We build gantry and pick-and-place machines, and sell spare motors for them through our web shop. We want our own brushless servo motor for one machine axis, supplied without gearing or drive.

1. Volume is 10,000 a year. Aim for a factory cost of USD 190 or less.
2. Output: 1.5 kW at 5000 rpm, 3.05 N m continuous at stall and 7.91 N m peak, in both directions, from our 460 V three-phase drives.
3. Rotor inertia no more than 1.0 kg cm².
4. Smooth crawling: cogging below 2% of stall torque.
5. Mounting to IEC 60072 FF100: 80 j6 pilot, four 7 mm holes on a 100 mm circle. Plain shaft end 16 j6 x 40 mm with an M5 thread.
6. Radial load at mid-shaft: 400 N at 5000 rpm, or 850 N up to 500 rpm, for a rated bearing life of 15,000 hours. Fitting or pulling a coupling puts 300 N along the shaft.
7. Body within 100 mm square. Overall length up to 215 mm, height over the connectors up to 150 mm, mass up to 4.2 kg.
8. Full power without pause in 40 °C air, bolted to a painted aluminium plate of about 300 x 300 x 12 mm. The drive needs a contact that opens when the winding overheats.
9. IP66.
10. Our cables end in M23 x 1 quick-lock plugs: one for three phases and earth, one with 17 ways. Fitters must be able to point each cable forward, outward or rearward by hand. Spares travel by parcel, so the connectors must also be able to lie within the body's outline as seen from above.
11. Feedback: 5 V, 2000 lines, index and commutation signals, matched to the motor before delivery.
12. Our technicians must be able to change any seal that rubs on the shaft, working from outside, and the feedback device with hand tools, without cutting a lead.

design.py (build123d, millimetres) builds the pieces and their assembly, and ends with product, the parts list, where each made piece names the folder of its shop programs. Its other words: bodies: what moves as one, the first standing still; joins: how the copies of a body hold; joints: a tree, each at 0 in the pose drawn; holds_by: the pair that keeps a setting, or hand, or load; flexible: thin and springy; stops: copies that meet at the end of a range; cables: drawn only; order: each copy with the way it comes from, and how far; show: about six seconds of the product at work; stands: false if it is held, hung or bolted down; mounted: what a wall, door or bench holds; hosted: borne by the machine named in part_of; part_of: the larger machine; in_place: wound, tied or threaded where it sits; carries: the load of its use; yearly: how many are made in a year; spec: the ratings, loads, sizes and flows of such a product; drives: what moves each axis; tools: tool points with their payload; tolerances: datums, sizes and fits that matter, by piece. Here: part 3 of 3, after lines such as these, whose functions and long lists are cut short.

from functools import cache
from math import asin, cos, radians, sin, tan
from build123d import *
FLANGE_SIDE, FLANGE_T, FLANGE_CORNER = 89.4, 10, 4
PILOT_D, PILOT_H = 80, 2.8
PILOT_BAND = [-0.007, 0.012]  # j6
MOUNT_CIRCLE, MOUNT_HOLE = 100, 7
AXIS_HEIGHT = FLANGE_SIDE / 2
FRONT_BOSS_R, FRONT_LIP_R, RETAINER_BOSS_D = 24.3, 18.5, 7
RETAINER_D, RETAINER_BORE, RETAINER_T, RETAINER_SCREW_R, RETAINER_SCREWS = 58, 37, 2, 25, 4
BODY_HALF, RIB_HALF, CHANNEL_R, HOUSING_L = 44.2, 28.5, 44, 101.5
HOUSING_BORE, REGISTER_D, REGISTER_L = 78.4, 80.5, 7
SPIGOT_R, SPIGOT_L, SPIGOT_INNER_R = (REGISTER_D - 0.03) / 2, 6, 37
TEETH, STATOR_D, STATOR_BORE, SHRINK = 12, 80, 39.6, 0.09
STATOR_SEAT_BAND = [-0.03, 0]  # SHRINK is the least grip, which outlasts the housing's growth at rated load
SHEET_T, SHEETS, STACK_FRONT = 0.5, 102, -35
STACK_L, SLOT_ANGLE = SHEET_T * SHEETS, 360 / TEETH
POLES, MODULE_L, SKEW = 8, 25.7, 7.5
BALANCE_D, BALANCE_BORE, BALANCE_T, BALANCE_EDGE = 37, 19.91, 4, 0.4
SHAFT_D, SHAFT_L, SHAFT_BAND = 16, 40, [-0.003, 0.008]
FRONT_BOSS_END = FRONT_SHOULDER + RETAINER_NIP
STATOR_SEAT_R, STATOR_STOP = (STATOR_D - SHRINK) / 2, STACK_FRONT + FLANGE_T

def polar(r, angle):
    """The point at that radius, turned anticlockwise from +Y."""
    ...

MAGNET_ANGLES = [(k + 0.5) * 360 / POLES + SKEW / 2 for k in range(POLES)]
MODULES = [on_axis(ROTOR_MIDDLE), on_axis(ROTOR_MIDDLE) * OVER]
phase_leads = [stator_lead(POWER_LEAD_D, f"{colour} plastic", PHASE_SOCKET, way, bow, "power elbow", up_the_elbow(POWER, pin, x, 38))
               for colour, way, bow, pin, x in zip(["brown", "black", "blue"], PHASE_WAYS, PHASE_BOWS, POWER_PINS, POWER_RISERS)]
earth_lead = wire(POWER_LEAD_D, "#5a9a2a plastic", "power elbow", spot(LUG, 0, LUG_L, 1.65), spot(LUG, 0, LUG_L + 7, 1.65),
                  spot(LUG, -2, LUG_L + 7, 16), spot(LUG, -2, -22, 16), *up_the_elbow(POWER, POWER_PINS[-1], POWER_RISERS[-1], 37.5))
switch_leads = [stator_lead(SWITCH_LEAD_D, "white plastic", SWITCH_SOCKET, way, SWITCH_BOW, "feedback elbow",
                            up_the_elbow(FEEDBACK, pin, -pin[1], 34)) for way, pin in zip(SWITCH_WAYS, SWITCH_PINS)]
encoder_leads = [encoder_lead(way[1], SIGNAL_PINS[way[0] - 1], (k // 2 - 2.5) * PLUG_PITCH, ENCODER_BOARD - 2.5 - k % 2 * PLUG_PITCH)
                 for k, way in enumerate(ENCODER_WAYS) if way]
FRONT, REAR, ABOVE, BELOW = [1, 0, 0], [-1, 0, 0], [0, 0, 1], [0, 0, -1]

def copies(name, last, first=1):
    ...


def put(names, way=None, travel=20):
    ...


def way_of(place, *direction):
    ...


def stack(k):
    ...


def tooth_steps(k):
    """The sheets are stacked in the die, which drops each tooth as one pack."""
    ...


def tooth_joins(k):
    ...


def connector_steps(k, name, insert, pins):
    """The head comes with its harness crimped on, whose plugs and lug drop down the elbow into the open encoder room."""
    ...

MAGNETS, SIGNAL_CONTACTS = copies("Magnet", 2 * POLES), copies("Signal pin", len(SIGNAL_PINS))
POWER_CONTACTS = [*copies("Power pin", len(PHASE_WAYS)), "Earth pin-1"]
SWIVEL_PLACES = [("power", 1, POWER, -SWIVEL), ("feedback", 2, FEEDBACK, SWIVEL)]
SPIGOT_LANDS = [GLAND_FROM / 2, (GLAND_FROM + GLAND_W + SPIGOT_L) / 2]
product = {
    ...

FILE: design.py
    "bodies": {
        "frame": ["Front flange-1"],
        "rotor": ["Shaft-1", "Rotor key-1", *copies("Rotor hub", 2), *MAGNETS, *copies("Balance ring", 2), "Magnet band-1",
                  "Front bearing inner-1", "Rear bearing inner-1", "Shaft circlip-1", "Encoder hub-1", "Encoder disc-1", "Encoder screw-1"],
        "power elbow": ["Connector elbow-1", "Swivel seal-1", "Connector hood-1", "Hood screw-1", "Power nose-1", "Power insert-1",
                        "Earth spring-1", *POWER_CONTACTS],
        "feedback elbow": ["Connector elbow-2", "Swivel seal-2", "Connector hood-2", "Hood screw-2", "Feedback nose-1", "Feedback insert-1",
                           *SIGNAL_CONTACTS],
    },
    "joins": [
        *[join for k in range(TEETH) for join in tooth_joins(k)],
        [stack(0)[SHEETS // 2], "Housing-1", "press"],  # the housing is shrunk on all twelve stacks; one sheet is named
        *[[f"{name}-1", "Potting-1", "glue"]
          for name in ("Housing", "Retaining ring", "Connection board", "Thermal switch", "Phase socket", "Switch socket")],
        ["Phase socket-1", "Connection board-1", "solder"], ["Switch socket-1", "Thermal switch-1", "crimp"],
        ["Phase plug-1", "Phase socket-1", "snap"], ["Switch plug-1", "Switch socket-1", "snap"],
        *[[name, "Shaft-1", "glue"] for name in copies("Rotor hub", 2)],  # retaining compound for 180 C; the key carries the torque
        *[[name, "Shaft-1", "press"] for name in (*copies("Balance ring", 2), "Front bearing inner-1", "Rear bearing inner-1")],
        *[[name, f"Rotor hub-{k // POLES + 1}", "glue"] for k, name in enumerate(MAGNETS)],
        ["Magnet band-1", "Magnet-1", "glue"],  # its resin bonds it to all sixteen
        ["Shaft seal-1", "Front flange-1", "press"],
        ["Phase grommet-1", "Rear casting-1", "snap"], ["Switch grommet-1", "Rear casting-1", "snap"],
        ["Shaft circlip-1", "Shaft-1", "snap"],
        ["Warning label-1", "Housing-1", "glue"], ["Rating plate-1", "Housing-1", "glue"],
        # Inserts and contacts latch in on their maker's barbs and seal there
        ["Power insert-1", "Power nose-1", "press"], ["Feedback insert-1", "Feedback nose-1", "press"],
        *[[pin, "Power insert-1", "press"] for pin in POWER_CONTACTS], *[[pin, "Feedback insert-1", "press"] for pin in SIGNAL_CONTACTS],
    ],
    "joints": [
        {"name": "shaft", "type": "hinge", "on": "frame", "moves": "rotor", "at": [0, 0, AXIS_HEIGHT], "axis": FRONT},
        *[{"name": f"{name} swivel", "type": "hinge", "on": "frame", "moves": f"{name} elbow", "at": list(place.position), "axis": ABOVE,
           "range": sorted([0, end]), "holds_by": [f"Friction sleeve-{k}", f"Connector elbow-{k}"]} for name, k, place, end in SWIVEL_PLACES],
    ],
    "stops": [{"joint": f"{name} swivel", "at": at, "between": [f"Connector elbow-{k}", f"Connector base-{k}"]}
              for name, k, _, end in SWIVEL_PLACES for at in (0, end)],
    # With the magnets at 120 C it gives 3.2 N m at 4.5 A crest and 8.2 N m at 14 A, and needs 370 V for rated torque at 5000 rpm.
    # One coil and one magnet are named for all
    "drives": [{"joint": "shaft", "by": ["Coil-1", "Magnet-1"], "rated": 3.05, "peak": 7.91, "speed": 5000 * 6, "brake": False}],
    "tools": [{"on": "Shaft-1", "at": [SHAFT_L / 2, 0, AXIS_HEIGHT], "payload_kg": 40}],  # 400 N across the shaft at full speed
    # Rails, both from the external drive, which also gives fuses, current limit and safe torque-off:
    #   460 V three-phase, 4.5 A crest, 14 A peak: power pins U, V, W -> 18 AWG leads -> phase plug and socket -> board -> 12 coils in star
    #   protective earth: leading pin -> green-yellow lead -> lug, lock washer and screw of its own on bare metal in the rear casting;
    #     and leading pin -> earth spring -> nose and hood -> elbow
    #   5 V 150 mA: feedback pins 9, 10 -> encoder, which answers on 1 to 6 (A, B, index) and 15 to 17 (commutation)
    #   thermal switch, normally closed: switch socket and plug -> feedback pins 13, 14 -> the drive's thermostat input
    "cables": [*phase_leads, earth_lead, *switch_leads, *encoder_leads],
    "order": [
        *[{"group": f"tooth {k + 1}", "steps": tooth_steps(k)} for k in range(TEETH)],
        # The ring is closed on a mandrel, which takes it into the housing; housing and balance rings are warmed
        {"group": "stator", "steps": [put("@tooth 1"), *[put(f"@tooth {k + 1}", FRONT, 85) for k in range(1, TEETH)],
                                      put("Retaining ring-1", FRONT), put("Thermal switch-1", REAR), put("Connection board-1", REAR),
                                      put(["Phase socket-1", "Switch socket-1"], REAR)]},
        put("Housing-1"), put("@stator", REAR, 100), {"put": ["Potting-1"], "in_place": "poured"},
        {"group": "rotor", "steps": [
            put("Shaft-1"), put("Balance ring-1", REAR, 110), put("Rotor key-1", ABOVE), put("Rotor hub-1", REAR, 105),
            put("Rotor hub-2", REAR, 80), put("Balance ring-2", REAR, 55),
            *[put(name, way_of(MODULES[k // POLES], *polar(1, MAGNET_ANGLES[k % POLES]), 0), 10) for k, name in enumerate(MAGNETS)],
            {"put": ["Magnet band-1"], "in_place": "wound"}, put(["Rear bearing inner-1", "Rear bearing outer-1"], REAR, 40)]},
        {"group": "front end", "steps": [
            put("Front flange-1"), put("Body O-ring-1", REAR), put(["Front bearing inner-1", "Front bearing outer-1"], REAR, 20),
            put("Bearing retainer-1", REAR), put(copies("Retainer screw", RETAINER_SCREWS), REAR),
            put("@rotor", REAR, 70), put("Shaft circlip-1", FRONT, 55)]},
        put("@front end", FRONT, 130), put(copies("Body screw", 4), FRONT, 25),
        {"group": "rear end", "steps": [put("Rear casting-1"), put("Body O-ring-2", FRONT), put("Wave spring-1", FRONT),
                                        put(["Phase grommet-1", "Switch grommet-1"], FRONT)]},
        put("@rear end", REAR, 40), put(copies("Body screw", 8, 5), REAR, 50),
        *connector_steps(1, "Power", ["Power insert-1", "Earth spring-1"], POWER_CONTACTS),
        *connector_steps(2, "Feedback", ["Feedback insert-1"], SIGNAL_CONTACTS),
        put(["Phase plug-1", "Switch plug-1"], REAR, 40),
        {"group": "earth screw", "steps": [put("Earth screw-1"), put("Earth washer-1", FRONT, 10)]},
        put("Earth lug-1", REAR, 30), put("@earth screw", REAR, 40),
        {"group": "encoder", "steps": [put([f"Encoder {part}-1" for part in ("body", "hub", "disc", "board", "plug", "cap")]),
                                       put("Tether-1", FRONT, 10), put(copies("Encoder face screw", 2), FRONT, 12)]},
        put("@encoder", REAR, 35), put("Encoder screw-1", REAR, 30), put(copies("Tether screw", 2), REAR, 40),
        {"put": ["Power cable tie-1", "Feedback cable tie-1"], "in_place": "tied"},
        put("Cover gasket-1", REAR, 10), put("Rear cover-1", REAR, 10), put(copies("Cover screw", 4), REAR, 15),
        put("Shaft seal-1", FRONT, 50), put("Warning label-1", [0, -1, 0], 10), put("Rating plate-1", [0, 1, 0], 10),
    ],
    "show": [
        {"move": {"power swivel": -100, "feedback swivel": 100}, "seconds": 1.2},
        {"move": {"shaft": 90}, "seconds": 0.4}, {"move": {"shaft": 180}, "seconds": 0.4},
        {"move": {"shaft": 1440}, "seconds": 1.8, "steady": True}, {"move": {"shaft": 0}, "seconds": 1.4},
        {"move": {"power swivel": 0, "feedback swivel": 0}, "seconds": 1},
    ],
    "carries": [{"on": ["Shaft-1"], "newtons": 850}],  # the radial load at low speed
    "stands": False, "mounted": ["Front flange-1"], "part_of": "machine axis, whose cables bring the plugs for both M23 threads",
    "spec": {
        "size": [193.5, FLANGE_SIDE, 132.5], "grams": 3700, "volts": 460, "watts": 1500, "ip": 66,
        "mates": [["Front flange-1", f"PCD {MOUNT_CIRCLE}"], ["Shaft-1", "M5"], ["Power nose-1", "M23x1"], ["Feedback nose-1", "M23x1"]],
        "loads": [{"joint": "shaft", "newton_metres": 7.91}],
    },
    "tolerances": {
        "Shaft": {"features": [{"at": [SHAFT_D / 2, 0, SHAFT_L / 2], "size": SHAFT_BAND}]},
        "Front flange": {"features": [{"at": [PILOT_D / 2, 0, PILOT_H / 2], "size": PILOT_BAND},
                                      {"at": [*polar(FRONT_BOSS_R - 1.5, 45), FRONT_BOSS_END], "place": 0.03},
                                      *[{"at": [SPIGOT_R, 0, -FLANGE_T - z], "size": "js7"} for z in SPIGOT_LANDS]]},
        "Housing": {"features": [{"at": [STATOR_SEAT_R, 0, STATOR_STOP - STACK_L / 2], "size": STATOR_SEAT_BAND},
                                 *[{"at": [REGISTER_D / 2, 0, z], "size": "JS7"} for z in (-REGISTER_L / 2, REGISTER_L / 2 - HOUSING_L)]]},
        "Rear casting": {"features": [{"at": [SPIGOT_R, 0, z], "size": "js7"} for z in SPIGOT_LANDS]},
        "Balance ring": {"features": [{"at": [BALANCE_BORE / 2, 0, BALANCE_T / 2], "size": "H7"}]},
    },
}
